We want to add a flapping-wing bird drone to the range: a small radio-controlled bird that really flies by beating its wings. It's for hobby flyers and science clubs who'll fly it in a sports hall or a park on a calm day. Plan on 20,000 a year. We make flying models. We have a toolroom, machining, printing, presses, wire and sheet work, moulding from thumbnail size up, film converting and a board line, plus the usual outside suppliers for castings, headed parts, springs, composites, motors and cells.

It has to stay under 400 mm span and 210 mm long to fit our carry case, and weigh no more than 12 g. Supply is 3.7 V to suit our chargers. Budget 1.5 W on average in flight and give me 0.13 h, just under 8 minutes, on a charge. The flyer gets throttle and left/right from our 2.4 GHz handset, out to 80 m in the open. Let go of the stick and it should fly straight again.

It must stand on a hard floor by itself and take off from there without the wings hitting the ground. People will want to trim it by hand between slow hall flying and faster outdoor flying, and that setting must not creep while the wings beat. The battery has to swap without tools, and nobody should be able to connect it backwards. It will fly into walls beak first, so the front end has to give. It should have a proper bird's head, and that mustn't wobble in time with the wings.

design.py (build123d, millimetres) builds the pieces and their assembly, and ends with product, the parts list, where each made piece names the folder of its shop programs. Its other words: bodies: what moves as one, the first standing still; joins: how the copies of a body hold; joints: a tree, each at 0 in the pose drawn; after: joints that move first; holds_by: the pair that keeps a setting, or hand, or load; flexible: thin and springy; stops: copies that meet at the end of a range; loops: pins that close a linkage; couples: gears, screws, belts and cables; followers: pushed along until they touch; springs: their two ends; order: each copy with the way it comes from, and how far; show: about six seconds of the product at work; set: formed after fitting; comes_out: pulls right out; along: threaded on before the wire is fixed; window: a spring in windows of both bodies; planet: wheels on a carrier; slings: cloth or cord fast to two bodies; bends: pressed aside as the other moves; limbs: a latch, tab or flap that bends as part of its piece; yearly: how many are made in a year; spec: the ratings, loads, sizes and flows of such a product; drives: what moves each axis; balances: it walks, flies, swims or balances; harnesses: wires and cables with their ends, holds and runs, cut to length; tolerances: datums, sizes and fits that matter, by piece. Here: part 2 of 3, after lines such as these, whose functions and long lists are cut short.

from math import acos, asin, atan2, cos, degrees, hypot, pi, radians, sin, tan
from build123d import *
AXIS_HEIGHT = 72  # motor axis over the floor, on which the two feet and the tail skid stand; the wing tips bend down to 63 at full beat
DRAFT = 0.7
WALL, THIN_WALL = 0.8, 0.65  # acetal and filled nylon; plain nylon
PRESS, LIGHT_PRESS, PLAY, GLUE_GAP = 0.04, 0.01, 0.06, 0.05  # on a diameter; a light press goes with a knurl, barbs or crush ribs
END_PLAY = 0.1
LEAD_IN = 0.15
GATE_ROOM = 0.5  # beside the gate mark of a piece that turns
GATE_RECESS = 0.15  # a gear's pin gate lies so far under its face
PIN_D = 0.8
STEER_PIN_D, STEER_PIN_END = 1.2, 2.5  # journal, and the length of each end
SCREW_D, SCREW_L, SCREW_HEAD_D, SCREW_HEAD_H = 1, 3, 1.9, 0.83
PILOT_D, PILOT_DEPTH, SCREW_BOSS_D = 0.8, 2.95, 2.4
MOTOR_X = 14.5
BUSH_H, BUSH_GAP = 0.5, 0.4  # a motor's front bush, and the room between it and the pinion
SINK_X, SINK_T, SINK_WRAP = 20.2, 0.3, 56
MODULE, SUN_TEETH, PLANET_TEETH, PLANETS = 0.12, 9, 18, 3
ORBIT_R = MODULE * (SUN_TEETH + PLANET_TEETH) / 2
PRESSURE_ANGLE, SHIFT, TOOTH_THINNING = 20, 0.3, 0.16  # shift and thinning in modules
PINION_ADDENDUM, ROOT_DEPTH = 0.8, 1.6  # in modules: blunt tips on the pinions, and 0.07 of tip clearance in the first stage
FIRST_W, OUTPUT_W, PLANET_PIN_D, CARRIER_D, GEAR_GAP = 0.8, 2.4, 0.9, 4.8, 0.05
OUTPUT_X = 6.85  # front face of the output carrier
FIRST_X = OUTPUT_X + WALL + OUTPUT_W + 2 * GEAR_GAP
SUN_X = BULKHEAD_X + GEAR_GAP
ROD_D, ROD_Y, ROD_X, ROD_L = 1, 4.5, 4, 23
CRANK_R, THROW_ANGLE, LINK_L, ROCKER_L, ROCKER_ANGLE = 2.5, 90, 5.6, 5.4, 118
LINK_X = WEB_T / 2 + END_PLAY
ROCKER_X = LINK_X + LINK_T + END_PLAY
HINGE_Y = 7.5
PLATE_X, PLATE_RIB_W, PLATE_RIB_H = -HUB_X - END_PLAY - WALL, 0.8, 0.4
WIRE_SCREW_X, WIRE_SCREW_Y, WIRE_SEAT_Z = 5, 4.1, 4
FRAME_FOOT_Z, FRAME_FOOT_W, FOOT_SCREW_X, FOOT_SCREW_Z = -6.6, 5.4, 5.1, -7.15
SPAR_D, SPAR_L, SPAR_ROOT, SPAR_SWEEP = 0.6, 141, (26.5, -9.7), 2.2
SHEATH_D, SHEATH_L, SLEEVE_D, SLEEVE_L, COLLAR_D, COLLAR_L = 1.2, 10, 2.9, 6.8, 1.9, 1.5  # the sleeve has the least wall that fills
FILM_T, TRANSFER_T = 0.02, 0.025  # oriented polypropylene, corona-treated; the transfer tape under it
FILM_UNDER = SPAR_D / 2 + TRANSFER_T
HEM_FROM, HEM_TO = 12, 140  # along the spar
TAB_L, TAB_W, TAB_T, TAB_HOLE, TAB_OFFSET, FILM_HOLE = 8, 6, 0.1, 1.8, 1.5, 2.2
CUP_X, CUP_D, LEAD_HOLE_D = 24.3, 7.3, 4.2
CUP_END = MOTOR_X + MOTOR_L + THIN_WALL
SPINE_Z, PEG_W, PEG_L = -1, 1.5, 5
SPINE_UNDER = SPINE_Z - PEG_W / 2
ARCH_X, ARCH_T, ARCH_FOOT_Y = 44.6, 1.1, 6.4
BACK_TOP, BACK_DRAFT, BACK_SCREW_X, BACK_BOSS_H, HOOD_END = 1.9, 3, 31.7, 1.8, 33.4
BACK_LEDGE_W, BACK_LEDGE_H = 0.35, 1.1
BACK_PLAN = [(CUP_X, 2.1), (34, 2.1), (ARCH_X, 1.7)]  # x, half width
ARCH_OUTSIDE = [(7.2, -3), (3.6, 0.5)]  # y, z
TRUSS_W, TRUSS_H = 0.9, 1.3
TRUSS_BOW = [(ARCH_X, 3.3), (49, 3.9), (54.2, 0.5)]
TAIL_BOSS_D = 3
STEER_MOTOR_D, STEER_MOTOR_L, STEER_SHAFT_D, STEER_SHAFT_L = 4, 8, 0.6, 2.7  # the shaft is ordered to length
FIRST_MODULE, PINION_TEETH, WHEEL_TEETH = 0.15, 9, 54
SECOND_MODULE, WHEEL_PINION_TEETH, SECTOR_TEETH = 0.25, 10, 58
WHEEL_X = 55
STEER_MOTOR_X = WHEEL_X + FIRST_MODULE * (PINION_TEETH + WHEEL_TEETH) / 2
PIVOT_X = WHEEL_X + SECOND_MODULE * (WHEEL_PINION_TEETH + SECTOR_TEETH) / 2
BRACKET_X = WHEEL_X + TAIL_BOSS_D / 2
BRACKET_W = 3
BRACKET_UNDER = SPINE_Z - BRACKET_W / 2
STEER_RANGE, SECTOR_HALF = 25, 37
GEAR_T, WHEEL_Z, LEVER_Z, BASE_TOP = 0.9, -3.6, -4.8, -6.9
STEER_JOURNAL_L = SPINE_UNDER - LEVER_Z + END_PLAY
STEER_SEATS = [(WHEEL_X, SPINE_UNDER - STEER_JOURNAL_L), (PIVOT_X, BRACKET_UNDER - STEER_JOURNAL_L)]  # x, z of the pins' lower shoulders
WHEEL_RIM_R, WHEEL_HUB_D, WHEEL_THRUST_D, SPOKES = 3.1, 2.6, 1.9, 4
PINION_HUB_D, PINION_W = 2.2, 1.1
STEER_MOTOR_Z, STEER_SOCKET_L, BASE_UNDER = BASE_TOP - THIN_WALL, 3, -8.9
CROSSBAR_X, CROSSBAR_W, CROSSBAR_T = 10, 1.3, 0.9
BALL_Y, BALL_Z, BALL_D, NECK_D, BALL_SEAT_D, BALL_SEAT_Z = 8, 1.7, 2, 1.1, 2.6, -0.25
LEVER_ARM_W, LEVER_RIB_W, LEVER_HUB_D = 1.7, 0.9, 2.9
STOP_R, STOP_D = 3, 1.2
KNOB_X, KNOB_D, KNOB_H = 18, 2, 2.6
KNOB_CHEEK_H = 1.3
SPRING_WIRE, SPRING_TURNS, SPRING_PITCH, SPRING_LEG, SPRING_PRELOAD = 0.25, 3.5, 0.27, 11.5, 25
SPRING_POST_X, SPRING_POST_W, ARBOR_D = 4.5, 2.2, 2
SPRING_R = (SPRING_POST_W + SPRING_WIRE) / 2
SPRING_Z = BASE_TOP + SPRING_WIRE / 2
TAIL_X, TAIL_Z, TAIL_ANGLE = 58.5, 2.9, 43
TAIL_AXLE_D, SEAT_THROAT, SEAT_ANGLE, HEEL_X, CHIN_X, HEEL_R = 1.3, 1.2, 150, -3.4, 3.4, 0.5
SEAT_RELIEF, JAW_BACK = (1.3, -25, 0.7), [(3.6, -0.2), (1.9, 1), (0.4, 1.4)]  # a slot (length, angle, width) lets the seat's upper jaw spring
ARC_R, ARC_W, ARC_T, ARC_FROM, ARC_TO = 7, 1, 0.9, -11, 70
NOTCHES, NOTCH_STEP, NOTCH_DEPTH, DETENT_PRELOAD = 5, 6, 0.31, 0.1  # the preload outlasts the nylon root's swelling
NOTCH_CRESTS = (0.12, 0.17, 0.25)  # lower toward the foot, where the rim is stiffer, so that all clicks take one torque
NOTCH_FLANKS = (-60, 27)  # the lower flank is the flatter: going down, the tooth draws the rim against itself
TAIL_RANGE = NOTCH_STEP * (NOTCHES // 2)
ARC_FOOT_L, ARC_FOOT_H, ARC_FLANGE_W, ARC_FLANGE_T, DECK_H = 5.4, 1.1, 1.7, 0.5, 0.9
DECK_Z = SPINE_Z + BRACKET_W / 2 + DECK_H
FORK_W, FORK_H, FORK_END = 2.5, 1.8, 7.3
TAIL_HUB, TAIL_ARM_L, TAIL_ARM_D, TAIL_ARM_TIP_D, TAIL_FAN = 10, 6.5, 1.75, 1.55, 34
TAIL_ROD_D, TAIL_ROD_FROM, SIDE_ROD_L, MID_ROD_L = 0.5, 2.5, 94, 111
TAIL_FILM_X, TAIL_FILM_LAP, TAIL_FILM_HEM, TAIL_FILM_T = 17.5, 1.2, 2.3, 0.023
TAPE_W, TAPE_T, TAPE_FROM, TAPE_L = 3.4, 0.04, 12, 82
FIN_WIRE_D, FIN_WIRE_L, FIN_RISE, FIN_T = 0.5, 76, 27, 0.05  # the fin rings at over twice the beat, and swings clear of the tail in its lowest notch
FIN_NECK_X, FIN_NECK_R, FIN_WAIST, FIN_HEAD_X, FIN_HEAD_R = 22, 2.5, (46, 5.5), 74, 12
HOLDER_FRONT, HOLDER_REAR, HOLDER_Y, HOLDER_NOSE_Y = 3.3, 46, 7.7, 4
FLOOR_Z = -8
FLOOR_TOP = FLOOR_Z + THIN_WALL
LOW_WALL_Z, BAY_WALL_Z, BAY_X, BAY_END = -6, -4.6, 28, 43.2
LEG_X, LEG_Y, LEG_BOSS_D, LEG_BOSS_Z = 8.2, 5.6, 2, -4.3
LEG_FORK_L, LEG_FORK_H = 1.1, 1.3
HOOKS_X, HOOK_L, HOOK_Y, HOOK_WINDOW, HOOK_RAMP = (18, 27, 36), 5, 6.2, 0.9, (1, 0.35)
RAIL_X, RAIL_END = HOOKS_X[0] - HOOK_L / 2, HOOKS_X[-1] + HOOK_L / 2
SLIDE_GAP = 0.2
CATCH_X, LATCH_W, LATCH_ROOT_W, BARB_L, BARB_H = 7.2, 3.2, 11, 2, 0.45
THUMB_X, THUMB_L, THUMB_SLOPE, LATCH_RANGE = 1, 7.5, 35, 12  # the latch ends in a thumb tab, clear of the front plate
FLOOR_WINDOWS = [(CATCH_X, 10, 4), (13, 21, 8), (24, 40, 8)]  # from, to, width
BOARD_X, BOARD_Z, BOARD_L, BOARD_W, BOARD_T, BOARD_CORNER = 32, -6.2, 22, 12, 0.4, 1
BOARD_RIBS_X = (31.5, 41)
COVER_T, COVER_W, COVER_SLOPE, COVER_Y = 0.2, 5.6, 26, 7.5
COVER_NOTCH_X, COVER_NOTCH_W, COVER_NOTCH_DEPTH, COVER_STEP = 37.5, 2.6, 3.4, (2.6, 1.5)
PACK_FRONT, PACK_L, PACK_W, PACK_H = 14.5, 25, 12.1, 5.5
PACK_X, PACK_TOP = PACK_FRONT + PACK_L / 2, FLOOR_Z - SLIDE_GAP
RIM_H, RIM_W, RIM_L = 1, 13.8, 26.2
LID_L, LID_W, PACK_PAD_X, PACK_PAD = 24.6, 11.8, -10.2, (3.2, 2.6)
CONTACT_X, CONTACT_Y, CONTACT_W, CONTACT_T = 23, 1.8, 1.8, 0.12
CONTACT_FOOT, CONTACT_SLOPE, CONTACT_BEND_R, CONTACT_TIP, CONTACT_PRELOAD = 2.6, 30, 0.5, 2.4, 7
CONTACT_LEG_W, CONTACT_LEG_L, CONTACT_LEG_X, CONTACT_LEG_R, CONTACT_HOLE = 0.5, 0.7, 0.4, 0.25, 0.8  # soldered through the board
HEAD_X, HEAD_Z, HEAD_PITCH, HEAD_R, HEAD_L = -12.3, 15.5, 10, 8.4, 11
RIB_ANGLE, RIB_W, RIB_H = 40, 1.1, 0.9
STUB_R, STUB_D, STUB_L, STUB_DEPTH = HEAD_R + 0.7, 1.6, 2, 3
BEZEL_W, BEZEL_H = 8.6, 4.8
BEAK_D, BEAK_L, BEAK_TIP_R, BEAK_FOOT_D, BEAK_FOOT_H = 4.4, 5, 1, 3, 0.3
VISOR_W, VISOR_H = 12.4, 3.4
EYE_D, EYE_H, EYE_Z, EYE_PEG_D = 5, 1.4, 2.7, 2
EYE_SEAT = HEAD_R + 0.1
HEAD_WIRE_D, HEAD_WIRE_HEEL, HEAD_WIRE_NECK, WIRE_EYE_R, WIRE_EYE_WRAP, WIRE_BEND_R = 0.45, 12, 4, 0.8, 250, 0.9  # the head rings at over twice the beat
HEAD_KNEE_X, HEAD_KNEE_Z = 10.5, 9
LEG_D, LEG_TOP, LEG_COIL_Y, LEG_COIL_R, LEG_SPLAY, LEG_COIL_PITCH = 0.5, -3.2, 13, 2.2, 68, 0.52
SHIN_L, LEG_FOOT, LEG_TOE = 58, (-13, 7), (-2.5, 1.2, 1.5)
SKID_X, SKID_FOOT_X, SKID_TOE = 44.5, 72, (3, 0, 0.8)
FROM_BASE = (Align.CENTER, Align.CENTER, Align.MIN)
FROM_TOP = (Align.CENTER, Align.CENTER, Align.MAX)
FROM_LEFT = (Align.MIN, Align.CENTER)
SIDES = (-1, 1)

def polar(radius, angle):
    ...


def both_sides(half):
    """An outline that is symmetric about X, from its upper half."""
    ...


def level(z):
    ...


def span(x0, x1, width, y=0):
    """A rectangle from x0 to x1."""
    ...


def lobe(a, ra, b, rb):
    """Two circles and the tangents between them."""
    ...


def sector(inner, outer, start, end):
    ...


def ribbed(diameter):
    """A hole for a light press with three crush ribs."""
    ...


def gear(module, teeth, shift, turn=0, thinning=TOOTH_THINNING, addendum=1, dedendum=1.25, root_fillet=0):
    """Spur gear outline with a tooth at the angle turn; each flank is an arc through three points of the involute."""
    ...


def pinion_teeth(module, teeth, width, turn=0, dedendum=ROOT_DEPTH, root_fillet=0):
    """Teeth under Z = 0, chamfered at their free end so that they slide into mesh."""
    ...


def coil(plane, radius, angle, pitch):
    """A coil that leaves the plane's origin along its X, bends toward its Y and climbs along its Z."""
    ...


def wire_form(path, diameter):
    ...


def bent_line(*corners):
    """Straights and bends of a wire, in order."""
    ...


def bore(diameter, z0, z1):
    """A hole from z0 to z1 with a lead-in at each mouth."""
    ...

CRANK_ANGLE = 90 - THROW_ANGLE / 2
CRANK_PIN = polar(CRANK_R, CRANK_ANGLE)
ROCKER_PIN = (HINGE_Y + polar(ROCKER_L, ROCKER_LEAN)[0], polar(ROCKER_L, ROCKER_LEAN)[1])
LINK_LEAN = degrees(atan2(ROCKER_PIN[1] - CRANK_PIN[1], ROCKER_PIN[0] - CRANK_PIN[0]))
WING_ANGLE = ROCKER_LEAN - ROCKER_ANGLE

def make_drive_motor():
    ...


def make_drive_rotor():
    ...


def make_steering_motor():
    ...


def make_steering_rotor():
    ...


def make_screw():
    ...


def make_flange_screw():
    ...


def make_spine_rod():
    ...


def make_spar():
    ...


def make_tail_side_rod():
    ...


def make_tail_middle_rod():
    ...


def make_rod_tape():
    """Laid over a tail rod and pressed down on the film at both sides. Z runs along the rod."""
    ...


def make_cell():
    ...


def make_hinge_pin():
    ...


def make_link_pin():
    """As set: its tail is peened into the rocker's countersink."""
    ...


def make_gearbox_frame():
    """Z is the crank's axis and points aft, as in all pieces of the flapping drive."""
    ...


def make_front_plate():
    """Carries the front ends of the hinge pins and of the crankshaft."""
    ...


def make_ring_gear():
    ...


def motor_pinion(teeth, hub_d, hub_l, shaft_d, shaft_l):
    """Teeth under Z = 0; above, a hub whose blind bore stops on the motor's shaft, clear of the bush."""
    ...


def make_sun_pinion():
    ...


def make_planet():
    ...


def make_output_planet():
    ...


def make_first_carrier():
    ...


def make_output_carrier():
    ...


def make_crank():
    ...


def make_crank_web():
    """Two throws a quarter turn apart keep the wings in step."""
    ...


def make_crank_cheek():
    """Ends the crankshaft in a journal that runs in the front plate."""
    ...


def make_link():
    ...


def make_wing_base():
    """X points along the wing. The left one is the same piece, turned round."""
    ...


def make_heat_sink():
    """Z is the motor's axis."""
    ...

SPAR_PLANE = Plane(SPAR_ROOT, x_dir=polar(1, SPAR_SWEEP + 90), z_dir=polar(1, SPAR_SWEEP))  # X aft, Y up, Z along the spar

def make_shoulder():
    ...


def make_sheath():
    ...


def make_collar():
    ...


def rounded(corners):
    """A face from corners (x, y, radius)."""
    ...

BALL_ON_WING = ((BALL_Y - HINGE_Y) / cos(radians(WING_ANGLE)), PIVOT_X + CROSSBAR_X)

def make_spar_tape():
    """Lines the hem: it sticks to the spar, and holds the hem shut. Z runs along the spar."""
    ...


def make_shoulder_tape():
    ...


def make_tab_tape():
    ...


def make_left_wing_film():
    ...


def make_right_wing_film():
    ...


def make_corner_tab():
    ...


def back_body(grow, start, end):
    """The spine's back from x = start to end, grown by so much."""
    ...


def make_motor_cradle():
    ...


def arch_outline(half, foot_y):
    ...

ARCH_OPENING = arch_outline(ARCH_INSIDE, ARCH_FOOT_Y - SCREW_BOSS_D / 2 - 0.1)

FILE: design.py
def make_spine():
    foot_h = PILOT_DEPTH + THIN_WALL
    with BuildPart() as spine:
        with BuildSketch(Plane.YZ.offset(ARCH_X)) as arch:
            Polygon(*arch_outline(ARCH_OUTSIDE, ARCH_FOOT_Y + 1), align=None)
            fillet(arch.vertices().filter_by(lambda v: v.Y > FLOOR_TOP + 1), 3)
            Polygon(*ARCH_OPENING, align=None, mode=Mode.SUBTRACT)
        extrude(amount=ARCH_T, both=True)
        with BuildSketch(level(FLOOR_TOP)):
            add(span(ARCH_X - ARCH_T / 2, ARCH_X + ARCH_T / 2, 3 * HOLDER_Y))
        extrude(amount=-2 * FLOOR_TOP, taper=DRAFT, mode=Mode.INTERSECT)
        with Locations(*[(ARCH_X, side * ARCH_FOOT_Y, FLOOR_TOP) for side in SIDES]):
            Cone(SCREW_BOSS_D / 2, SCREW_BOSS_D / 2 - 0.1, foot_h, align=FROM_BASE)
            Cylinder(PILOT_D / 2, PILOT_DEPTH, align=FROM_BASE, mode=Mode.SUBTRACT)
        add(back_body(0, CUP_END, ARCH_X))
        with BuildSketch(level(SPINE_UNDER)):  # a ledge along each side of the back
            Polygon(*both_sides([(x, y + BACK_LEDGE_W) for x, y in BACK_PLAN[1:]]), align=None)
        extrude(amount=BACK_LEDGE_H)
        with BuildSketch(level(SPINE_UNDER)):  # truss: two bows beside a straight spine
            with BuildLine(mode=Mode.PRIVATE):
                bow = ThreePointArc(*TRUSS_BOW)
            SlotArc(bow.edge(), TRUSS_W)
            mirror(about=Plane.XZ)
        extrude(amount=TRUSS_H)
        with BuildSketch(level(SPINE_UNDER)):
            add(span(ARCH_X, BRACKET_X + PEG_L, PEG_W))
        extrude(amount=PEG_W)
        chamfer(spine.edges().group_by(Axis.X)[-1], 2 * LEAD_IN)
        with BuildSketch(level(SPINE_UNDER)):
            with Locations((WHEEL_X, 0)):
                RectangleRounded(TAIL_BOSS_D, TAIL_BOSS_D, 0.7)
        extrude(amount=DECK_Z - SPINE_UNDER)
        add(Pos(WHEEL_X, 0) * bore(PIN_D - LIGHT_PRESS, SPINE_UNDER, DECK_Z), mode=Mode.SUBTRACT)
        add(back_body(-THIN_WALL, CUP_X, ARCH_X - 1), mode=Mode.SUBTRACT)
        with BuildSketch(level(BACK_TOP - THIN_WALL)):  # screw boss inside the back
            add(span(BACK_SCREW_X - SCREW_BOSS_D / 2, BACK_SCREW_X + SCREW_BOSS_D / 2, 2 * (BACK_PLAN[0][1] - THIN_WALL)))
        extrude(amount=-BACK_BOSS_H)
        with Locations((BACK_SCREW_X, 0, BACK_TOP)):
            Hole(PILOT_D / 2)
    return spine.part


# ---- Steering unit

STOP_X, STOP_Y = polar(STOP_R, STEER_RANGE + degrees(asin((STOP_D + LEVER_RIB_W) / 2 / STOP_R)))
STOPS = [(PIVOT_X + STOP_X, side * STOP_Y) for side in SIDES]


def make_steering_pin():
    """Its two shoulders hold the steering base off the airframe, so that wheel and lever keep their end play."""
    with BuildPart() as pin:
        with Locations((0, 0, STEER_JOURNAL_L / 2)):
            Cylinder(PIN_D / 2, STEER_JOURNAL_L + 2 * STEER_PIN_END)
            chamfer(pin.edges().filter_by(GeomType.CIRCLE), LEAD_IN)
            Cylinder(STEER_PIN_D / 2, STEER_JOURNAL_L)
    return pin.part


def arc_foot(play):
    """T-section of the notched arc's foot, hanging from Y = 0."""
    with BuildSketch(mode=Mode.PRIVATE) as foot:
        Rectangle(ARC_T + play, ARC_FOOT_H, align=(Align.CENTER, Align.MAX))
        with Locations((0, ARC_FLANGE_T / 2 - ARC_FOOT_H)):
            Rectangle(ARC_FLANGE_W + play, ARC_FLANGE_T + play)
    return foot.sketch


def make_steering_bracket():
    under, top = BRACKET_UNDER, BRACKET_UNDER + BRACKET_W
    with BuildPart() as bracket:
        with BuildSketch(level(under)):
            add(span(BRACKET_X, PIVOT_X, BRACKET_W))
            with Locations((PIVOT_X, 0)):
                Circle(BRACKET_W / 2)
        extrude(amount=BRACKET_W)
        with BuildSketch(level(under)):  # two fingers stop the lever
            for stop in STOPS:
                add(lobe((PIVOT_X, 0), STOP_D / 2 + 0.2, stop, STOP_D / 2 + 0.1))
        extrude(amount=WALL)
        with Locations(*[(*stop, under) for stop in STOPS]):
            Cylinder(STOP_D / 2, under - LEVER_Z - GEAR_T - 3 * END_PLAY, align=FROM_TOP)
        with BuildSketch(level(top)):  # the notched arc slides into this deck, and the spine shuts it in
            add(span(BRACKET_X, BRACKET_X + ARC_FOOT_L + THIN_WALL, BRACKET_W))
        extrude(amount=DECK_H)
        extrude(Plane.YZ.offset(BRACKET_X) * Pos(0, top + DECK_H) * arc_foot(PLAY), amount=ARC_FOOT_L + PLAY, mode=Mode.SUBTRACT)
        add(Pos(PIVOT_X, 0) * bore(PIN_D - LIGHT_PRESS, under, top), mode=Mode.SUBTRACT)
        with BuildSketch(Plane.YZ.offset(BRACKET_X)):
            with Locations((0, SPINE_Z)):
                Rectangle(PEG_W + GLUE_GAP, PEG_W + GLUE_GAP)
        extrude(amount=PEG_L + 2 * END_PLAY, mode=Mode.SUBTRACT)
    return bracket.part


def make_steering_base():
    with BuildPart() as base:
        with BuildSketch(level(STEER_MOTOR_Z)):
            add(lobe((STEER_MOTOR_X, 0), 2.4, (WHEEL_X, 0), 1.3))
            add(lobe((STEER_MOTOR_X, 0), 2.3, (PIVOT_X + SPRING_POST_X, 0), 1.5))
        extrude(amount=THIN_WALL)
        with BuildSketch(level(BASE_TOP)):
            with Locations((STEER_MOTOR_X, 0)):
                Circle(STEER_MOTOR_D / 2 + THIN_WALL)
        extrude(amount=-THIN_WALL - STEER_SOCKET_L, taper=DRAFT)
        for x, seat in STEER_SEATS:
            with Locations((x, 0, BASE_TOP)):
                Cylinder(ARBOR_D / 2, seat - BASE_TOP, align=FROM_BASE)
                Cylinder(SCREW_BOSS_D / 2, BASE_TOP - BASE_UNDER, align=FROM_TOP)
            add(Pos(x, 0) * bore(PIN_D - LIGHT_PRESS, BASE_UNDER, seat), mode=Mode.SUBTRACT)
        with BuildSketch(level(BASE_TOP)):  # holds the spring's legs apart
            with Locations((PIVOT_X + SPRING_POST_X, 0)):
                RectangleRounded(WALL, SPRING_POST_W, 0.2)
        extrude(amount=LEVER_Z - 2 * END_PLAY - BASE_TOP)
        with Locations(Plane((STEER_MOTOR_X, 0, STEER_MOTOR_Z - STEER_SOCKET_L), z_dir=(0, 0, -1))):  # seat of the 4 mm motor can
            CounterBoreHole(PINION_HUB_D / 2 + 0.2, (STEER_MOTOR_D + GLUE_GAP) / 2, STEER_SOCKET_L)
    return base.part


PINION_Z = WHEEL_Z - 1.5 * END_PLAY


def make_steering_pinion():
    hub_l = PINION_Z - STEER_MOTOR_Z - BUSH_H - BUSH_GAP
    return motor_pinion(pinion_teeth(FIRST_MODULE, PINION_TEETH, PINION_W, 180), PINION_HUB_D, hub_l, STEER_SHAFT_D, STEER_SHAFT_L)


def make_reduction_gear():
    under, top = LEVER_Z - WHEEL_Z, SPINE_UNDER - END_PLAY - WHEEL_Z
    with BuildPart() as wheel:
        extrude(gear(FIRST_MODULE, WHEEL_TEETH, -SHIFT, 180 / WHEEL_TEETH), amount=GEAR_T)
        with BuildSketch() as windows:
            Circle(WHEEL_RIM_R)
            Circle(SECOND_MODULE * (WHEEL_PINION_TEETH / 2 + 2), mode=Mode.SUBTRACT)
            with PolarLocations(0, SPOKES, 45):
                Rectangle(2 * WHEEL_RIM_R, WALL, align=FROM_LEFT, mode=Mode.SUBTRACT)
            fillet(windows.vertices(), 0.3)
        extrude(amount=GEAR_T, mode=Mode.SUBTRACT)
        extrude(gear(SECOND_MODULE, WHEEL_PINION_TEETH, SHIFT, addendum=PINION_ADDENDUM), amount=under)
        Cylinder(WHEEL_HUB_D / 2, top - GATE_RECESS, align=FROM_BASE)
        Cylinder(WHEEL_THRUST_D / 2, top, align=FROM_BASE)
        add(bore(STEER_PIN_D + PLAY, under, top), mode=Mode.SUBTRACT)
    return wheel.part


LEVER_TOP, LEVER_FOOT = BRACKET_UNDER - END_PLAY, BRACKET_UNDER - STEER_JOURNAL_L + END_PLAY
CROSSBAR_UNDER = BALL_SEAT_Z - 0.2 - CROSSBAR_T
KNOB_UNDER = BALL_SEAT_Z - KNOB_H
HORN_UNDER = [(CROSSBAR_X + SPRING_POST_W / 2 + 0.2, LEVER_Z), (KNOB_X - KNOB_D / 2 - 0.2, KNOB_UNDER)]


def make_steering_lever():
    """Z is its pivot."""
    motor_r, window = PIVOT_X - STEER_MOTOR_X, PINION_HUB_D + 2 * GATE_ROOM
    with BuildPart() as lever:
        with BuildSketch(level(LEVER_Z)):
            add(gear(SECOND_MODULE, SECTOR_TEETH, -SHIFT, 180 + 180 / SECTOR_TEETH))
            add(sector(0, CROSSBAR_X, 180 - SECTOR_HALF, 180 + SECTOR_HALF), mode=Mode.INTERSECT)
            with BuildLine(mode=Mode.PRIVATE):
                swing = CenterArc((0, 0), motor_r, 180 - STEER_RANGE, 2 * STEER_RANGE)
            SlotArc(swing.edge(), window + 2 * GEAR_T)
            add(span(0, CROSSBAR_X, LEVER_ARM_W))
            SlotArc(swing.edge(), window, mode=Mode.SUBTRACT)  # the motor's pinion passes through
        extrude(amount=GEAR_T)
        with BuildSketch(Plane.XZ):  # rib, and the horn that carries the fin
            Polygon((0, LEVER_Z), *HORN_UNDER, (KNOB_X, KNOB_UNDER), (KNOB_X, KNOB_UNDER + 1.6), (CROSSBAR_X, LEVER_TOP), (0, LEVER_TOP), align=None)
        extrude(amount=LEVER_RIB_W / 2, both=True)
        with Locations((0, 0, LEVER_FOOT)):  # the hub keeps the spring's coil down
            Cylinder(LEVER_HUB_D / 2, LEVER_TOP - LEVER_FOOT, align=FROM_BASE)
        with Locations((CROSSBAR_X, 0, LEVER_Z)):
            Cylinder(SPRING_POST_W / 2, LEVER_Z - BASE_TOP + 0.5, align=FROM_TOP)
            Cone(SPRING_POST_W / 2, SPRING_POST_W / 2 - 0.05, BALL_SEAT_Z - LEVER_Z, align=FROM_BASE)
            Cylinder(NECK_D / 2, BALL_SEAT_Z + 1 - LEVER_Z, align=FROM_BASE)
        with Locations((CROSSBAR_X, 0, CROSSBAR_UNDER)):
            Box(CROSSBAR_W, 2 * BALL_Y, CROSSBAR_T, align=FROM_BASE)
            with GridLocations(0, 2 * BALL_Y, 1, 2):
                Cylinder(BALL_SEAT_D / 2, BALL_SEAT_Z - CROSSBAR_UNDER, align=FROM_BASE)
                Cylinder(NECK_D / 2, BALL_Z - CROSSBAR_UNDER, align=FROM_BASE)
        with Locations(*[(CROSSBAR_X, side * BALL_Y, BALL_Z) for side in SIDES]):
            Sphere(BALL_D / 2)
        with Locations((KNOB_X, 0, KNOB_UNDER)):
            Cylinder(KNOB_D / 2, KNOB_H + KNOB_CHEEK_H, align=FROM_BASE)
        extrude(Pos(KNOB_X, 0, KNOB_UNDER) * ribbed(FIN_WIRE_D), amount=KNOB_H, mode=Mode.SUBTRACT)
        with Locations((KNOB_X, 0, BALL_SEAT_Z)):  # the wire's bend lies in this slot, so that the fin turns with the lever
            Box(2 * KNOB_D, FIN_WIRE_D + PLAY / 2, KNOB_CHEEK_H, align=FROM_BASE, mode=Mode.SUBTRACT)
        add(bore(STEER_PIN_D + PLAY, LEVER_FOOT, LEVER_TOP), mode=Mode.SUBTRACT)
    return lever.part


def spring_path():
    turns = coil(Plane((0, SPRING_R, 0), x_dir=(-1, 0, 0), z_dir=(0, 0, 1)), SPRING_R, 360 * SPRING_TURNS, SPRING_PITCH)
    leg = Vector(SPRING_LEG, 0, 0)
    return [Edge.make_line(turns[0] @ 0 + leg, turns[0] @ 0), *turns, Edge.make_line(turns[-1] @ 1, turns[-1] @ 1 + leg)]


def make_centring_spring():
    return wire_form(spring_path(), SPRING_WIRE)


# ---- Tail and fin

TAIL_DECK = DECK_Z - TAIL_Z  # top of the bracket, from the axle


def make_notched_arc():
    """Z is the tail's axle. The rim is free at its top and gives as the tail clicks from notch to notch."""
    deck = TAIL_DECK
    with BuildPart() as arc:
        with BuildSketch():
            Circle(TAIL_AXLE_D / 2 + WALL)
            Polygon((-1.2, deck), (ARC_R - ARC_W / 2, deck), (ARC_R - ARC_W / 2, deck + ARC_W), *JAW_BACK, (-1.2, -0.5), align=None)
            add(sector(ARC_R - ARC_W, ARC_R, ARC_FROM, ARC_TO))
            with PolarLocations(ARC_R - NOTCH_DEPTH, NOTCHES, TAIL_ANGLE - TAIL_RANGE, NOTCH_STEP * NOTCHES):
                Polygon((0, 0), *[(NOTCH_DEPTH + 0.01, (NOTCH_DEPTH + 0.01) * tan(radians(flank))) for flank in NOTCH_FLANKS], align=None, mode=Mode.SUBTRACT)
            for k, crest in enumerate(NOTCH_CRESTS):
                notch = TAIL_ANGLE - TAIL_RANGE + k * NOTCH_STEP
                add(sector(ARC_R - NOTCH_DEPTH + crest, ARC_R + 1, notch, notch + NOTCH_STEP), mode=Mode.SUBTRACT)
            with Locations(polar(-PLAY / 2, TAIL_ANGLE)):  # the rim draws the axle home, so the seat's play lies ahead of it
                Circle((TAIL_AXLE_D + PLAY) / 2, mode=Mode.SUBTRACT)
            add(lobe((0, 0), SEAT_RELIEF[2] / 2, polar(*SEAT_RELIEF[:2]), SEAT_RELIEF[2] / 2), mode=Mode.SUBTRACT)
            with PolarLocations(0, 1, SEAT_ANGLE - 180):
                Polygon(*both_sides([(-2, SEAT_THROAT / 2 + 0.35), (-0.6, SEAT_THROAT / 2), (0, SEAT_THROAT / 2)]), align=None, mode=Mode.SUBTRACT)
        extrude(amount=ARC_T / 2, both=True)
        extrude(Plane((BRACKET_X - TAIL_X, deck, 0), x_dir=(0, 0, -1), z_dir=(1, 0, 0)) * arc_foot(0), amount=ARC_FOOT_L)
    return arc.part


def tail_ray(angle):
    """A plane at the tail's hub whose Z runs along one of the three rods."""
    return Plane((TAIL_HUB, 0, 0), x_dir=polar(1, angle + 90), z_dir=polar(1, angle))


TAIL_RAYS = (-TAIL_FAN, 0, TAIL_FAN)


def make_tail_root():
    slot, tip = ARC_T + 2 * END_PLAY, ARC_R - NOTCH_DEPTH - DETENT_PRELOAD
    low, high = [(ARC_R - tip) * tan(radians(flank)) for flank in NOTCH_FLANKS]
    # The heel lands on the spine at the highest notch, the chin on the bracket at the lowest; forced further, they lever the axle out of its seat
    heel, chin = [Vector(x, TAIL_DECK + HEEL_R).rotate(Axis.Z, side * TAIL_RANGE - TAIL_ANGLE) for x, side in zip((HEEL_X, CHIN_X), SIDES)]
    with BuildPart() as root:
        with BuildSketch(Plane.XZ):
            add(lobe((0, 0), FORK_H / 2, (TAIL_HUB, 0), FORK_H / 2 + 0.1))
            add(lobe((0, 0), FORK_H / 2, (heel.X, heel.Y), HEEL_R))
            add(lobe((chin.X, 0), FORK_H / 2, (chin.X, chin.Y), HEEL_R))
        extrude(amount=FORK_W / 2, both=True)
        extrude(span(-2 * FORK_H, FORK_END, slot), amount=2 * FORK_H, both=True, mode=Mode.SUBTRACT)
        with BuildSketch(Plane.XZ):  # axle and detent tooth
            Circle(TAIL_AXLE_D / 2)
            Polygon((tip, 0), (ARC_R, low), (FORK_END, low), (FORK_END, high), (ARC_R, high), align=None)
        extrude(amount=slot / 2, both=True)
        for angle in TAIL_RAYS:
            with Locations(tail_ray(angle)):
                Cone(TAIL_ARM_D / 2 - 0.02 * bool(angle), TAIL_ARM_TIP_D / 2, TAIL_ARM_L, align=FROM_BASE)
        with BuildSketch(*[tail_ray(angle).offset(TAIL_ROD_FROM) for angle in TAIL_RAYS]):  # the rods are glued in grooves of the underside
            add(lobe((0, 0), (TAIL_ROD_D + GLUE_GAP) / 2, (0, -FORK_H), TAIL_ROD_D / 2 + 0.1))
        extrude(amount=TAIL_ARM_L, mode=Mode.SUBTRACT)
    return root.part


def tail_film_corners():
    x, y = polar(TAIL_ROD_FROM + SIDE_ROD_L + TAIL_FILM_LAP, TAIL_FAN)
    root_y = (TAIL_FILM_X - TAIL_HUB) * tan(radians(TAIL_FAN)) + TAIL_FILM_HEM
    half = [(TAIL_FILM_X, root_y), (TAIL_HUB + x, y + TAIL_FILM_HEM), (TAIL_HUB + TAIL_ROD_FROM + MID_ROD_L + TAIL_FILM_LAP, 0)]
    return [(*p, 1.5) for p in both_sides(half)]


def flat_piece(corners, thickness):
    with BuildPart() as piece:
        extrude(rounded(corners), amount=thickness, dir=(0, 0, 1))
    return piece.part


def make_tail_film():
    return flat_piece(tail_film_corners(), TAIL_FILM_T)


def fin_corners():
    half = [(FIN_NECK_X, FIN_NECK_R, 1.5), (*FIN_WAIST, 120), (FIN_HEAD_X + FIN_HEAD_R, FIN_HEAD_R + 2.8, FIN_HEAD_R - 0.5)]
    return [(x, -y, r) for x, y, r in half] + half[::-1]


def make_fin():
    return flat_piece(fin_corners(), FIN_T)


FIN_KNEE = 0.7  # the wire's bend over the lever's knob


def fin_wire_path():
    x, z = polar(FIN_WIRE_L, FIN_RISE)
    return bent_line((0, 0, -KNOB_H - FIN_KNEE), (0, 0, 0), (x, 0, z))


def make_fin_wire():
    return wire_form(fin_wire_path(), FIN_WIRE_D)


# ---- Battery holder, boards and pack

HOOK_TOP = PACK_TOP - RIM_H
WALL_Y = HOLDER_Y - THIN_WALL
COVER_PLANE = Plane((0, COVER_Y, BAY_WALL_Z), x_dir=(1, 0, 0), z_dir=(0, sin(radians(COVER_SLOPE)), cos(radians(COVER_SLOPE))))


def make_battery_holder():
    wall_x, rail_z = LEG_X + 2, HOOK_TOP - THIN_WALL
    with BuildPart() as holder:
        with BuildSketch(level(FLOOR_TOP)):  # right half first: the bay's wall, bevelled under the cover
            add(span(BAY_X - END_PLAY, BAY_END, THIN_WALL, HOLDER_Y - THIN_WALL / 2))
        extrude(amount=-FLOOR_TOP)
        split(bisect_by=COVER_PLANE, keep=Keep.BOTTOM)
        with BuildSketch(Plane.XZ.offset(-HOLDER_Y)):  # low wall, rising to a horn ahead of the cover
            Polygon((wall_x, FLOOR_TOP), (BAY_X - END_PLAY, FLOOR_TOP), (BAY_X - END_PLAY, BAY_WALL_Z + 0.25), (BAY_X - 1, BAY_WALL_Z + 0.25),
                    (BAY_X - 2.5, LOW_WALL_Z), (wall_x, LOW_WALL_Z), align=None)
        extrude(amount=THIN_WALL)
        with BuildSketch(level(FLOOR_TOP)):  # cheek
            add(lobe((HOLDER_FRONT + 0.8, HOLDER_NOSE_Y - 0.5), 0.35, (wall_x + 0.3, WALL_Y + 0.2), 0.35))
        extrude(amount=BAY_WALL_Z - FLOOR_TOP)
        with BuildSketch(level(FLOOR_TOP)):  # leg socket; its fork keeps the leg from turning
            add(lobe((LEG_X, LEG_Y), LEG_BOSS_D / 2, (LEG_X, LEG_Y + LEG_FORK_L), LEG_BOSS_D / 2 - 0.2))
        extrude(amount=LEG_BOSS_Z + LEG_FORK_H - FLOOR_TOP)
        with Locations((LEG_X, LEG_Y, LEG_BOSS_Z)):
            Hole((LEG_D + GLUE_GAP) / 2, LEG_BOSS_Z - FLOOR_TOP)
            Box(LEG_D + PLAY, 3 * LEG_BOSS_D, LEG_FORK_H, align=FROM_BASE, mode=Mode.SUBTRACT)
        with BuildSketch(level(FLOOR_TOP)):  # ledge under the board, and ribs that centre it
            add(span(BOARD_X - BOARD_L / 2 + 0.5, BOARD_X + BOARD_L / 2 - 0.5, THIN_WALL, BOARD_W / 2 + END_PLAY - THIN_WALL / 2))
        extrude(amount=BOARD_Z - FLOOR_TOP)
        with Locations(*[(x, BOARD_W / 2 + END_PLAY, FLOOR_TOP) for x in BOARD_RIBS_X]):
            Box(THIN_WALL, WALL_Y - BOARD_W / 2, BOARD_Z + BOARD_T - FLOOR_TOP, align=(Align.CENTER, Align.MIN, Align.MIN))
        with BuildSketch(level(FLOOR_Z)):  # the pack's rim slides along this rail, on three ramped hooks
            add(span(RAIL_X, RAIL_END, THIN_WALL, HOLDER_Y - THIN_WALL / 2))
        extrude(amount=rail_z - FLOOR_Z)
        with BuildSketch(Plane.XZ.offset(-WALL_Y)):
            with Locations(*[(x - HOOK_L / 2, 0) for x in HOOKS_X]):
                Polygon((0, rail_z), (HOOK_L, rail_z), (HOOK_L, HOOK_TOP), (HOOK_RAMP[0], HOOK_TOP), (0, HOOK_TOP - HOOK_RAMP[1]), align=None)
        extrude(amount=WALL_Y - HOOK_Y)
        mirror(about=Plane.XZ)
        with BuildSketch(level(FLOOR_Z)):
            Polygon(*both_sides([(HOLDER_FRONT, HOLDER_NOSE_Y), (LEG_X, HOLDER_Y), (HOLDER_REAR, HOLDER_Y)]), align=None)
            for window in FLOOR_WINDOWS:
                add(span(*window), mode=Mode.SUBTRACT)
            with Locations(*[(x, side * (WALL_Y - HOOK_WINDOW / 2)) for x in HOOKS_X for side in SIDES]):
                Rectangle(HOOK_L, HOOK_WINDOW, mode=Mode.SUBTRACT)
            with Locations(*[(ARCH_X, side * ARCH_FOOT_Y) for side in SIDES]):
                Circle(SCREW_D / 2 + 0.1, mode=Mode.SUBTRACT)
        extrude(amount=THIN_WALL)
        with Locations((CONTACT_X - CONTACT_FOOT / 2, 0, FLOOR_TOP)):  # rib under the contacts
            Box(THIN_WALL, BOARD_W, BOARD_Z - FLOOR_TOP, align=FROM_BASE)
        with BuildSketch(level(FLOOR_TOP)):  # seat of the gearbox frame
            add(span(HOLDER_FRONT, CATCH_X, 2 * HOLDER_NOSE_Y - 0.6))
        extrude(amount=FRAME_FOOT_Z - FLOOR_TOP)
        with Locations(Plane((FOOT_SCREW_X, 0, FLOOR_Z), z_dir=(0, 0, -1))):
            CounterBoreHole(SCREW_D / 2 + 0.1, SCREW_HEAD_D / 2 + 0.15, FOOT_SCREW_Z - FLOOR_Z)
        with BuildSketch(level(FLOOR_Z)):  # the pack stops here
            add(span(PACK_X + RIM_L / 2, PACK_X + RIM_L / 2 + THIN_WALL, BOARD_W / 2))
        extrude(amount=-RIM_H)
        with Locations((SKID_X, 0, FLOOR_Z - LEG_FORK_H)):  # socket and fork of the tail skid
            Cylinder(LEG_BOSS_D / 2, LEG_BOSS_Z + LEG_FORK_H - FLOOR_Z, align=FROM_BASE)
            Box(LEG_BOSS_D + 1, LEG_D + PLAY, LEG_FORK_H, align=FROM_BASE, mode=Mode.SUBTRACT)
            Hole((LEG_D + GLUE_GAP) / 2, LEG_FORK_H + LEG_BOSS_Z - FLOOR_TOP)
    return holder.part


def cover_corners():
    """Y runs down the slope, to the lower edge at 0."""
    a, b = COVER_NOTCH_X - COVER_NOTCH_W / 2, COVER_NOTCH_X + COVER_NOTCH_W / 2
    step_x, step_y = BAY_X + COVER_STEP[0], COVER_STEP[1] - COVER_W
    points = [(BAY_X, 0), (BAY_X, step_y), (step_x, step_y), (step_x + 3.5, -COVER_W), (BAY_END, -COVER_W), (BAY_END, 0),
              (b, 0), (b, -COVER_NOTCH_DEPTH), (a, -COVER_NOTCH_DEPTH), (a, 0)]
    return [(x - BAY_X, y, 0.5) for x, y in points]


def make_cover():
    return flat_piece(cover_corners(), COVER_T)


def bare_board(length, width):
    with BuildPart() as board:
        with BuildSketch():
            RectangleRounded(length, width, BOARD_CORNER)
        extrude(amount=BOARD_T)
    return board.part


def make_main_board():
    with BuildPart() as board:
        add(bare_board(BOARD_L, BOARD_W))
        with Locations(*[(CONTACT_X + CONTACT_LEG_X - BOARD_X, side * CONTACT_Y) for side in SIDES]):
            Hole(CONTACT_HOLE / 2)
    return board.part


def make_contact_board():
    return bare_board(LID_L, LID_W)


CONTACT_MID_R = CONTACT_BEND_R + CONTACT_T / 2
CONTACT_RAMP = (BOARD_Z + BOARD_T - PACK_TOP - 2 * CONTACT_MID_R * (1 - cos(radians(CONTACT_SLOPE)))) / sin(radians(CONTACT_SLOPE))


def make_battery_contact():
    """Its foot lies on Y = 0; the finger runs along X and dips to the pack's pad."""
    with BuildPart() as contact:
        with BuildLine():
            foot = Line((0, CONTACT_T / 2), (CONTACT_FOOT, CONTACT_T / 2))
            knee = JernArc(foot @ 1, foot % 1, CONTACT_MID_R, -CONTACT_SLOPE)
            ramp = Line(knee @ 1, knee @ 1 + Vector(polar(CONTACT_RAMP, -CONTACT_SLOPE)))
            heel = JernArc(ramp @ 1, ramp % 1, CONTACT_MID_R, 2 * CONTACT_SLOPE)
            Line(heel @ 1, heel @ 1 + Vector(polar(CONTACT_TIP, CONTACT_SLOPE)))
        with BuildSketch(Plane.YZ):
            Rectangle(CONTACT_T, CONTACT_W, align=FROM_LEFT)
        sweep()
        with BuildLine():
            FilletPolyline(foot @ 0, (-CONTACT_LEG_X, CONTACT_T / 2), (-CONTACT_LEG_X, -CONTACT_LEG_L), radius=CONTACT_LEG_R + CONTACT_T / 2)
        with BuildSketch(Plane.YZ):
            Rectangle(CONTACT_T, CONTACT_LEG_W, align=FROM_LEFT)
        sweep()
    return contact.part

def make_battery_carrier():
    """Origin in the middle of its top."""
    catch, knee = CATCH_X + SLIDE_GAP - PACK_X, Vector(THUMB_X - PACK_X, -RIM_H / 2)
    with BuildPart() as carrier:
        with BuildSketch():
            RectangleRounded(RIM_L, RIM_W, 1.2)
            Polygon(*both_sides([(knee.X, LATCH_W / 2), (-RIM_L / 2, LATCH_ROOT_W / 2)]), align=None)  # latch: pressed down, it frees the pack
        extrude(amount=-RIM_H)
        with BuildSketch(level(-RIM_H)):
            RectangleRounded(PACK_L, PACK_W, 1.2)
        extrude(amount=RIM_H - PACK_H, taper=DRAFT)
        fillet(carrier.edges().group_by(Axis.Z)[0], 0.6)
        with BuildSketch():
            RectangleRounded(PACK_L - 2 * THIN_WALL, PACK_W - 2 * THIN_WALL, 0.6)
        extrude(amount=THIN_WALL - PACK_H, taper=DRAFT, mode=Mode.SUBTRACT)
        with BuildSketch():  # rebate for the contact board
            RectangleRounded(LID_L + 2 * END_PLAY, LID_W + 2 * END_PLAY, 1)
        extrude(amount=-BOARD_T, mode=Mode.SUBTRACT)
        with BuildSketch():  # two ears do not enter the rails: a pack turned round stops before its pads reach the contacts
            for side in SIDES:
                add(span(-RIM_L / 2, RAIL_X - 2 * SLIDE_GAP - PACK_X, HOLDER_Y - HOOK_Y + 0.2, side * (HOLDER_Y + HOOK_Y) / 2))
        extrude(amount=-RIM_H)
        with BuildSketch(Plane.XZ):  # barb and thumb tab
            Polygon((catch, 0), (catch + BARB_L, 0), (catch + 0.4, SLIDE_GAP + BARB_H), (catch, SLIDE_GAP + BARB_H), align=None)
            add(lobe(tuple(knee), RIM_H / 2, tuple(knee - Vector(polar(THUMB_L, THUMB_SLOPE))), RIM_H / 2))
        extrude(amount=LATCH_W / 2, both=True)
    return carrier.part


# ---- Head and legs

def dome(grow):
    """The head's outer form, grown by so much. Z points forward, Y up."""
    with BuildPart(mode=Mode.PRIVATE) as form:
        with BuildSketch(Plane.YZ):
            Ellipse(HEAD_R + grow, HEAD_L + grow)
            Rectangle(2 * HEAD_L, 2 * HEAD_L, align=(Align.MAX, Align.MIN), mode=Mode.INTERSECT)
        revolve(axis=Axis.Z)
    return form.part


def make_head_shell():
    with BuildPart() as shell:
        add(dome(0))
        with BuildSketch(Plane.YZ):  # pads under the eyes
            add(lobe((0, EYE_Z), EYE_D / 2, (0, -EYE_Z), EYE_D / 2 + 0.2))
            split(bisect_by=Plane.XZ, keep=Keep.BOTTOM)
        extrude(amount=EYE_SEAT, both=True)
        add(dome(-THIN_WALL), mode=Mode.SUBTRACT)
        with BuildSketch(Plane.YZ):  # notches for their pegs
            add(lobe((0, EYE_Z), (EYE_PEG_D + GLUE_GAP) / 2, (0, -EYE_Z), EYE_PEG_D / 2 + 0.2))
        extrude(amount=2 * HEAD_R, both=True, mode=Mode.SUBTRACT)
    return shell.part


STUBS = [polar(STUB_R, 90 + side * RIB_ANGLE) for side in SIDES]


def make_head_frame():
    """Nose bezel and two ribs that take the head wires."""
    nose = HEAD_L + RIB_H
    with BuildPart() as frame:
        with BuildSketch():
            with PolarLocations(1, 2, 90 - RIB_ANGLE, 4 * RIB_ANGLE):
                Rectangle(2 * HEAD_R, RIB_W + 0.2, align=FROM_LEFT)
            RectangleRounded(VISOR_W, VISOR_H, 1)  # the bezel wraps round the nose
        extrude(amount=nose)
        add(dome(RIB_H), mode=Mode.INTERSECT)
        with BuildSketch(level(HEAD_L - 3)):
            RectangleRounded(BEZEL_W + 0.4, BEZEL_H + 0.4, 1.6)
        extrude(amount=3 + RIB_H, taper=4)
        with Locations(*STUBS):
            Cylinder(STUB_D / 2, 2 * STUB_L)
        add(dome(0), mode=Mode.SUBTRACT)
        Cylinder(HEAD_R, STUB_L, align=FROM_TOP, mode=Mode.SUBTRACT)
        with Locations(*[(*stub, -STUB_L) for stub in STUBS]):
            Cylinder((HEAD_WIRE_D + GLUE_GAP) / 2, STUB_DEPTH, align=FROM_BASE, mode=Mode.SUBTRACT)
        with Locations((0, 0, nose)):  # seat of the beak's foot
            Cylinder((BEAK_FOOT_D + GLUE_GAP) / 2, BEAK_FOOT_H, align=FROM_TOP, mode=Mode.SUBTRACT)
    return frame.part


def make_beak():
    """A soft, rounded cone that stands on the bezel's face. Z points forward."""
    with BuildPart() as beak:
        with BuildSketch(Plane.XZ):
            add(lobe((0, 0), BEAK_D / 2, (0, BEAK_L - BEAK_TIP_R), BEAK_TIP_R))
            Rectangle(2 * BEAK_L, 2 * BEAK_L, align=(Align.MIN, Align.MIN), mode=Mode.INTERSECT)
        revolve(axis=Axis.Z)
        Cylinder(BEAK_FOOT_D / 2, BEAK_FOOT_H, align=FROM_TOP)
    return beak.part


def make_eye():
    with BuildPart() as eye:
        with BuildSketch(Plane.XZ):
            with BuildLine():
                edge = Polyline((0, EYE_H), (0, -WALL), (EYE_PEG_D / 2, -WALL), (EYE_PEG_D / 2, 0), (EYE_D / 2, 0), (EYE_D / 2, 0.4))
                TangentArc(edge @ 0, edge @ 1, tangent=(1, 0))
            make_face()
        revolve(axis=Axis.Z)
    return eye.part


HEAD_PLANE = Plane((HEAD_X, 0, HEAD_Z), x_dir=(0, -1, 0), z_dir=(-cos(radians(HEAD_PITCH)), 0, sin(radians(HEAD_PITCH))))


def head_wire_path(side):
    """From the head's rib down to a knee and a heel, and forward to an eye under the screw."""
    stub, z = STUBS[side > 0], WIRE_SEAT_Z + HEAD_WIRE_D / 2
    y = side * (WIRE_SCREW_Y + WIRE_EYE_R)
    eye = [Vector(WIRE_SCREW_X, side * WIRE_SCREW_Y, z) + Vector(polar(WIRE_EYE_R, side * (90 + WIRE_EYE_WRAP * k / 4))) for k in range(5)]
    return bent_line(HEAD_PLANE.from_local_coords((*stub, STUB_DEPTH - STUB_L - END_PLAY)), HEAD_PLANE.from_local_coords((*stub, -STUB_L - HEAD_WIRE_NECK)),
                     (HEAD_KNEE_X, -stub[0], HEAD_KNEE_Z), (HEAD_WIRE_HEEL, y, z), eye[0]) + [Edge.make_three_point_arc(*eye[k:k + 3]) for k in (0, 2)]


def make_left_head_wire():
    return wire_form(head_wire_path(-1), HEAD_WIRE_D)


def make_right_head_wire():
    return wire_form(head_wire_path(1), HEAD_WIRE_D)


def leg_path(side):
    """Up from its socket, out to a coil, and down by a knee to the foot."""
    hip = Vector(LEG_X, side * LEG_COIL_Y, LEG_TOP)
    turns = coil(Plane(hip, x_dir=(0, side, 0), z_dir=(-side, 0, 0)), LEG_COIL_R, 360 + LEG_SPLAY, -side * LEG_COIL_PITCH)
    knee = turns[-1] @ 1 + (turns[-1] % 1) * SHIN_L
    ball = Vector(knee.X + LEG_FOOT[0], knee.Y + side * LEG_FOOT[1], -AXIS_HEIGHT)
    toe = ball + Vector(LEG_TOE[0], side * LEG_TOE[1], LEG_TOE[2])
    return bent_line((LEG_X, side * LEG_Y, FLOOR_TOP), (LEG_X, side * LEG_Y, LEG_TOP), hip) + turns + bent_line(turns[-1] @ 1, knee, ball, toe)


def make_left_leg():
    return wire_form(leg_path(-1), LEG_D)


def make_right_leg():
    return wire_form(leg_path(1), LEG_D)


def skid_path():
    """Down from its socket and aft to a third foot, behind the centre of mass."""
    z, ball = FLOOR_Z - WIRE_BEND_R, Vector(SKID_FOOT_X, 0, -AXIS_HEIGHT)
    return bent_line((SKID_X, 0, LEG_BOSS_Z - THIN_WALL), (SKID_X, 0, z), (HOLDER_REAR + 1, 0, z), ball, ball + Vector(SKID_TOE))


def make_tail_skid():
    return wire_form(skid_path(), LEG_D)


# ---- Places

AIR = Pos(0, 0, AXIS_HEIGHT)
AFT, ACROSS, UP = [1, 0, 0], [0, 1, 0], [0, 0, 1]
FORWARD, DOWN = [-1, 0, 0], [0, 0, -1]


def at(x, y=0, z=0):
    return [x, y, z + AXIS_HEIGHT]


def axial(x, y=0, z=0, turn=0):
    """Z points aft."""
    return AIR * Plane.YZ.location * Pos(y, z, x) * Rot(Z=turn)


def wing(side):
    """X points along the wing and Y aft."""
    out, rise = polar(1, WING_ANGLE)
    return AIR * Plane((0, side * HINGE_Y, 0), x_dir=(0, side * out, rise), z_dir=(0, rise, -side * out)).location


def spar(side, along=0):
    return wing(side) * SPAR_PLANE.offset(along).location


def point(place, *local):
    return list((place * Pos(*local)).position)


def way(place, *local):
    return list((place * Pos(*local)).position - place.position)


ABOUT = Rot(Y=180)
TAIL = AIR * Pos(TAIL_X, 0, TAIL_Z) * Rot(Y=-TAIL_ANGLE)
FIN_ROOT = AIR * Pos(PIVOT_X + KNOB_X, 0, BALL_SEAT_Z + FIN_KNEE)
HEAD = AIR * HEAD_PLANE.location
PLANET_PLACES = [(x + WALL + GEAR_GAP, *polar(ORBIT_R, 360 * k / PLANETS)) for x in (FIRST_X, OUTPUT_X) for k in range(PLANETS)]
TAPE_Z = FILM_UNDER - TRANSFER_T / 2
BOARD_TOP = BOARD_Z + BOARD_T

if __name__ == "__main__":
    planet, link, wing_base, shoulder, cover, eye = make_planet(), make_link(), make_wing_base(), make_shoulder(), make_cover(), make_eye()
    hinge_pin, link_pin, screw, spine_rod, contact = make_hinge_pin(), make_link_pin(), make_screw(), make_spine_rod(), make_battery_contact()
    spar_rod, sheath, collar, tab, side_rod = make_spar(), make_sheath(), make_collar(), make_corner_tab(), make_tail_side_rod()
    output_planet, steering_pin, flange_screw = make_output_planet(), make_steering_pin(), make_flange_screw()
    tape, spar_tape, shoulder_tape, tab_tape = make_rod_tape(), make_spar_tape(), make_shoulder_tape(), make_tab_tape()
    assembly = Compound(children=[
        axial(0) * make_gearbox_frame(),  # Gearbox frame-1
        axial(0) * make_ring_gear(),  # Ring gear-1
        axial(MOTOR_X) * ABOUT * make_drive_motor(),  # Drive motor-1
        axial(MOTOR_X) * ABOUT * make_drive_rotor(),  # Drive rotor-1
        axial(SUN_X) * make_sun_pinion(),  # Sun pinion-1
        *[axial(*place) * planet for place in PLANET_PLACES[:PLANETS]],  # Planet
        *[axial(*place) * output_planet for place in PLANET_PLACES[PLANETS:]],  # Output planet
        axial(FIRST_X) * make_first_carrier(),  # First carrier-1
        axial(OUTPUT_X) * make_output_carrier(),  # Output carrier-1
        *[axial(ROD_X, side * ROD_Y) * spine_rod for side in SIDES],  # Spine rod
        AIR * make_motor_cradle(),  # Motor cradle-1
        AIR * make_spine(),  # Spine-1
        axial(SINK_X) * make_heat_sink(),  # Heat sink-1
        axial(ROCKER_X, turn=CRANK_ANGLE) * make_crank(),  # Crank-1
        axial(0, turn=CRANK_ANGLE) * make_crank_web(),  # Crank web-1
        axial(-ROCKER_X, turn=CRANK_ANGLE + THROW_ANGLE) * make_crank_cheek(),  # Crank cheek-1
        axial(-LINK_X) * ABOUT * Pos(CRANK_PIN) * Rot(Z=LINK_LEAN) * link,  # Link-1
        axial(LINK_X, *CRANK_PIN, LINK_LEAN) * link,  # Link-2
        axial(0, -HINGE_Y) * ABOUT * Rot(Z=WING_ANGLE) * wing_base,  # Wing base-1
        axial(0, HINGE_Y, turn=WING_ANGLE) * wing_base,  # Wing base-2
        axial(-ROCKER_X, -ROCKER_PIN[0], ROCKER_PIN[1]) * link_pin,  # Link pin-1
        axial(ROCKER_X, *ROCKER_PIN) * ABOUT * link_pin,  # Link pin-2
        axial(PLATE_X) * make_front_plate(),  # Front plate-1
        *[axial(PLATE_X - PLATE_RIB_H, side * HINGE_Y) * ABOUT * hinge_pin for side in SIDES],  # Hinge pin
        *[wing(side) * shoulder for side in SIDES],  # Shoulder
        *[spar(side) * sheath for side in SIDES],  # Sheath
        *[spar(side, along) * collar for side in SIDES for along in (0, SHEATH_L - COLLAR_L)],  # Collar
        *[spar(side) * spar_rod for side in SIDES],  # Spar
        *[spar(side, (HEM_FROM + HEM_TO) / 2) * Rot(X=90 + side * 90) * spar_tape for side in SIDES],  # Spar tape
        *[wing(side) * Pos(0, 0, -side * TAPE_Z) * shoulder_tape for side in SIDES],  # Shoulder tape
        *[wing(side) * Pos(*BALL_ON_WING, -side * TAPE_Z) * tab_tape for side in SIDES],  # Tab tape
        wing(-1) * make_left_wing_film(),  # Left wing film-1
        wing(1) * make_right_wing_film(),  # Right wing film-1
        *[wing(side) * Pos(*BALL_ON_WING, side * (TAB_T - SPAR_D) / 2) * tab for side in SIDES],  # Corner tab
        AIR * make_steering_bracket(),  # Steering bracket-1
        AIR * make_steering_base(),  # Steering base-1
        *[AIR * Pos(x, 0, z) * steering_pin for x, z in STEER_SEATS],  # Steering pin
        AIR * Pos(STEER_MOTOR_X, 0, STEER_MOTOR_Z) * make_steering_motor(),  # Steering motor-1
        AIR * Pos(STEER_MOTOR_X, 0, STEER_MOTOR_Z) * make_steering_rotor(),  # Steering rotor-1
        AIR * Pos(STEER_MOTOR_X, 0, PINION_Z) * Rot(X=180) * make_steering_pinion(),  # Steering pinion-1
        AIR * Pos(WHEEL_X, 0, WHEEL_Z) * make_reduction_gear(),  # Reduction gear-1
        AIR * Pos(PIVOT_X, 0, 0) * make_steering_lever(),  # Steering lever-1
        AIR * Pos(PIVOT_X, 0, SPRING_Z) * make_centring_spring(),  # Centring spring-1
        FIN_ROOT * make_fin_wire(),  # Fin wire-1
        FIN_ROOT * Rot(Y=-FIN_RISE) * Plane.XZ.offset(FIN_WIRE_D / 2).location * make_fin(),  # Fin-1
        AIR * Pos(TAIL_X, 0, TAIL_Z) * Plane.XZ.location * make_notched_arc(),  # Notched arc-1
        TAIL * make_tail_root(),  # Tail root-1
        *[TAIL * tail_ray(side * TAIL_FAN).offset(TAIL_ROD_FROM).location * side_rod for side in SIDES],  # Tail side rod
        TAIL * tail_ray(0).offset(TAIL_ROD_FROM).location * make_tail_middle_rod(),  # Tail middle rod-1
        TAIL * Pos(0, 0, TAIL_ROD_D / 2) * make_tail_film(),  # Tail film-1
        *[TAIL * tail_ray(angle).offset(TAPE_FROM).location * tape for angle in TAIL_RAYS],  # Rod tape
        AIR * make_battery_holder(),  # Battery holder-1
        *[AIR * Pos(ARCH_X, side * ARCH_FOOT_Y, FLOOR_Z) * ABOUT * screw for side in SIDES],  # Screw
        AIR * Pos(BOARD_X, 0, BOARD_Z) * make_main_board(),  # Main board-1
        *[AIR * Pos(CONTACT_X, side * CONTACT_Y, BOARD_TOP) * Rot(Z=180) * Plane.XZ.location * contact for side in SIDES],  # Battery contact
        AIR * Pos(BAY_X, -COVER_Y, BAY_WALL_Z) * Rot(X=180 + COVER_SLOPE) * Pos(0, 0, -COVER_T) * cover,  # Cover-1
        AIR * Pos(BAY_X, COVER_Y, BAY_WALL_Z) * Rot(X=-COVER_SLOPE) * cover,  # Cover-2
        AIR * make_left_leg(),  # Left leg-1
        AIR * make_right_leg(),  # Right leg-1
        AIR * make_tail_skid(),  # Tail skid-1
        HEAD * make_head_shell(),  # Head shell-1
        HEAD * make_head_frame(),  # Head frame-1
        HEAD * Pos(0, 0, HEAD_L + RIB_H) * make_beak(),  # Beak-1
        *[HEAD * Pos(-side * EYE_SEAT, 0, EYE_Z) * Rot(Y=-side * 90) * eye for side in SIDES],  # Eye
        AIR * make_left_head_wire(),  # Left head wire-1
        AIR * make_right_head_wire(),  # Right head wire-1
        *[AIR * Pos(WIRE_SCREW_X, side * WIRE_SCREW_Y, WIRE_SEAT_Z + HEAD_WIRE_D) * flange_screw for side in SIDES],  # Flange screw
        AIR * Pos(BACK_SCREW_X, 0, BACK_TOP + THIN_WALL) * screw,  # Screw-3
        AIR * Pos(FOOT_SCREW_X, 0, FOOT_SCREW_Z) * ABOUT * screw,  # Screw-4
        AIR * Pos(PACK_X, 0, PACK_TOP) * make_battery_carrier(),  # Battery carrier-1
        AIR * Pos(PACK_X, 0, PACK_TOP - PACK_H + THIN_WALL) * make_cell(),  # Cell-1
        AIR * Pos(PACK_X, 0, PACK_TOP - BOARD_T) * make_contact_board(),  # Contact board-1
    ])


# ---- The product

ACETAL, NYLON, FILLED, SPRING_STEEL = "acetal (POM)", "PA6", "PA6-GF30", "stainless spring steel 301"
BLACK, ORANGE, PALE = "black plastic", "#f0561e plastic", "#ccd6e0 plastic"
FILM = "clear orange"
MADE = {
    "Gearbox frame": (FILLED, BLACK), "Front plate": (FILLED, BLACK), "Ring gear": (ACETAL, BLACK),
    "Sun pinion": (ACETAL, "white plastic"), "Planet": (NYLON, "white plastic"), "Output planet": (NYLON, "white plastic"),
    "First carrier": (ACETAL, "white plastic"), "Output carrier": (ACETAL, BLACK),
    "Crank": (ACETAL, BLACK), "Crank web": (FILLED, BLACK), "Crank cheek": (ACETAL, BLACK), "Link": (ACETAL, BLACK), "Wing base": (NYLON, BLACK),
    "Hinge pin": ("stainless steel 304", "steel"), "Link pin": ("stainless steel 304", "steel"), "Steering pin": ("stainless steel 304", "steel"),
    "Heat sink": ("aluminium 1050-H14", "aluminium"), "Motor cradle": (NYLON, PALE), "Spine": (NYLON, PALE),
    "Shoulder": (FILLED, BLACK),
    "Sheath": (NYLON, BLACK), "Collar": (NYLON, BLACK),
    "Left wing film": ("PP", FILM), "Right wing film": ("PP", FILM), "Tail film": ("PET", FILM), "Corner tab": ("PET", "clear"), "Fin": ("PET", ORANGE),
    "Steering bracket": (NYLON, BLACK), "Steering base": (NYLON, BLACK), "Steering pinion": (ACETAL, BLACK), "Reduction gear": (NYLON, BLACK),
    "Steering lever": (ACETAL, BLACK), "Centring spring": (SPRING_STEEL, "steel"), "Fin wire": (SPRING_STEEL, "steel"),
    "Notched arc": (ACETAL, BLACK), "Tail root": (NYLON, BLACK),
    "Battery holder": (NYLON, ORANGE), "Battery carrier": (NYLON, ORANGE), "Cover": ("PET", "white plastic"),
    "Main board": ("FR4", "green plastic"), "Contact board": ("FR4", "green plastic"), "Battery contact": ("phosphor bronze", "gold"),
    "Head shell": (NYLON, ORANGE), "Head frame": (NYLON, "grey plastic"), "Eye": (NYLON, "dark grey plastic"), "Beak": ("TPU", "#f2b01e plastic"),
    "Left head wire": (SPRING_STEEL, "steel"), "Right head wire": (SPRING_STEEL, "steel"), "Left leg": (SPRING_STEEL, "steel"), "Right leg": (SPRING_STEEL, "steel"),
    "Tail skid": (SPRING_STEEL, "steel"),
}
SPRINGY = ["Left wing film", "Right wing film", "Tail film", "Corner tab", "Fin", "Cover", "Centring spring", "Battery contact"]
DRIVE_MOTOR = "coreless motor 6 x 15, short shaft 0.8, 3.7 V, 3.3 ohm, 0.8 W, 53000 rpm"
STEERING_MOTOR = "coreless motor 4 x 8, shaft 0.6, 3.7 V, 30 ohm, 45000 rpm"
CARBON_GRAMS = 0.00155  # in a cubic millimetre


def carbon_rod(diameter, length):
    return {"bought": f"pultruded carbon fibre rod {diameter} x {length}", "material": "carbon fibre", "finish": BLACK, "grams": round(CARBON_GRAMS * pi * diameter**2 / 4 * length, 3)}
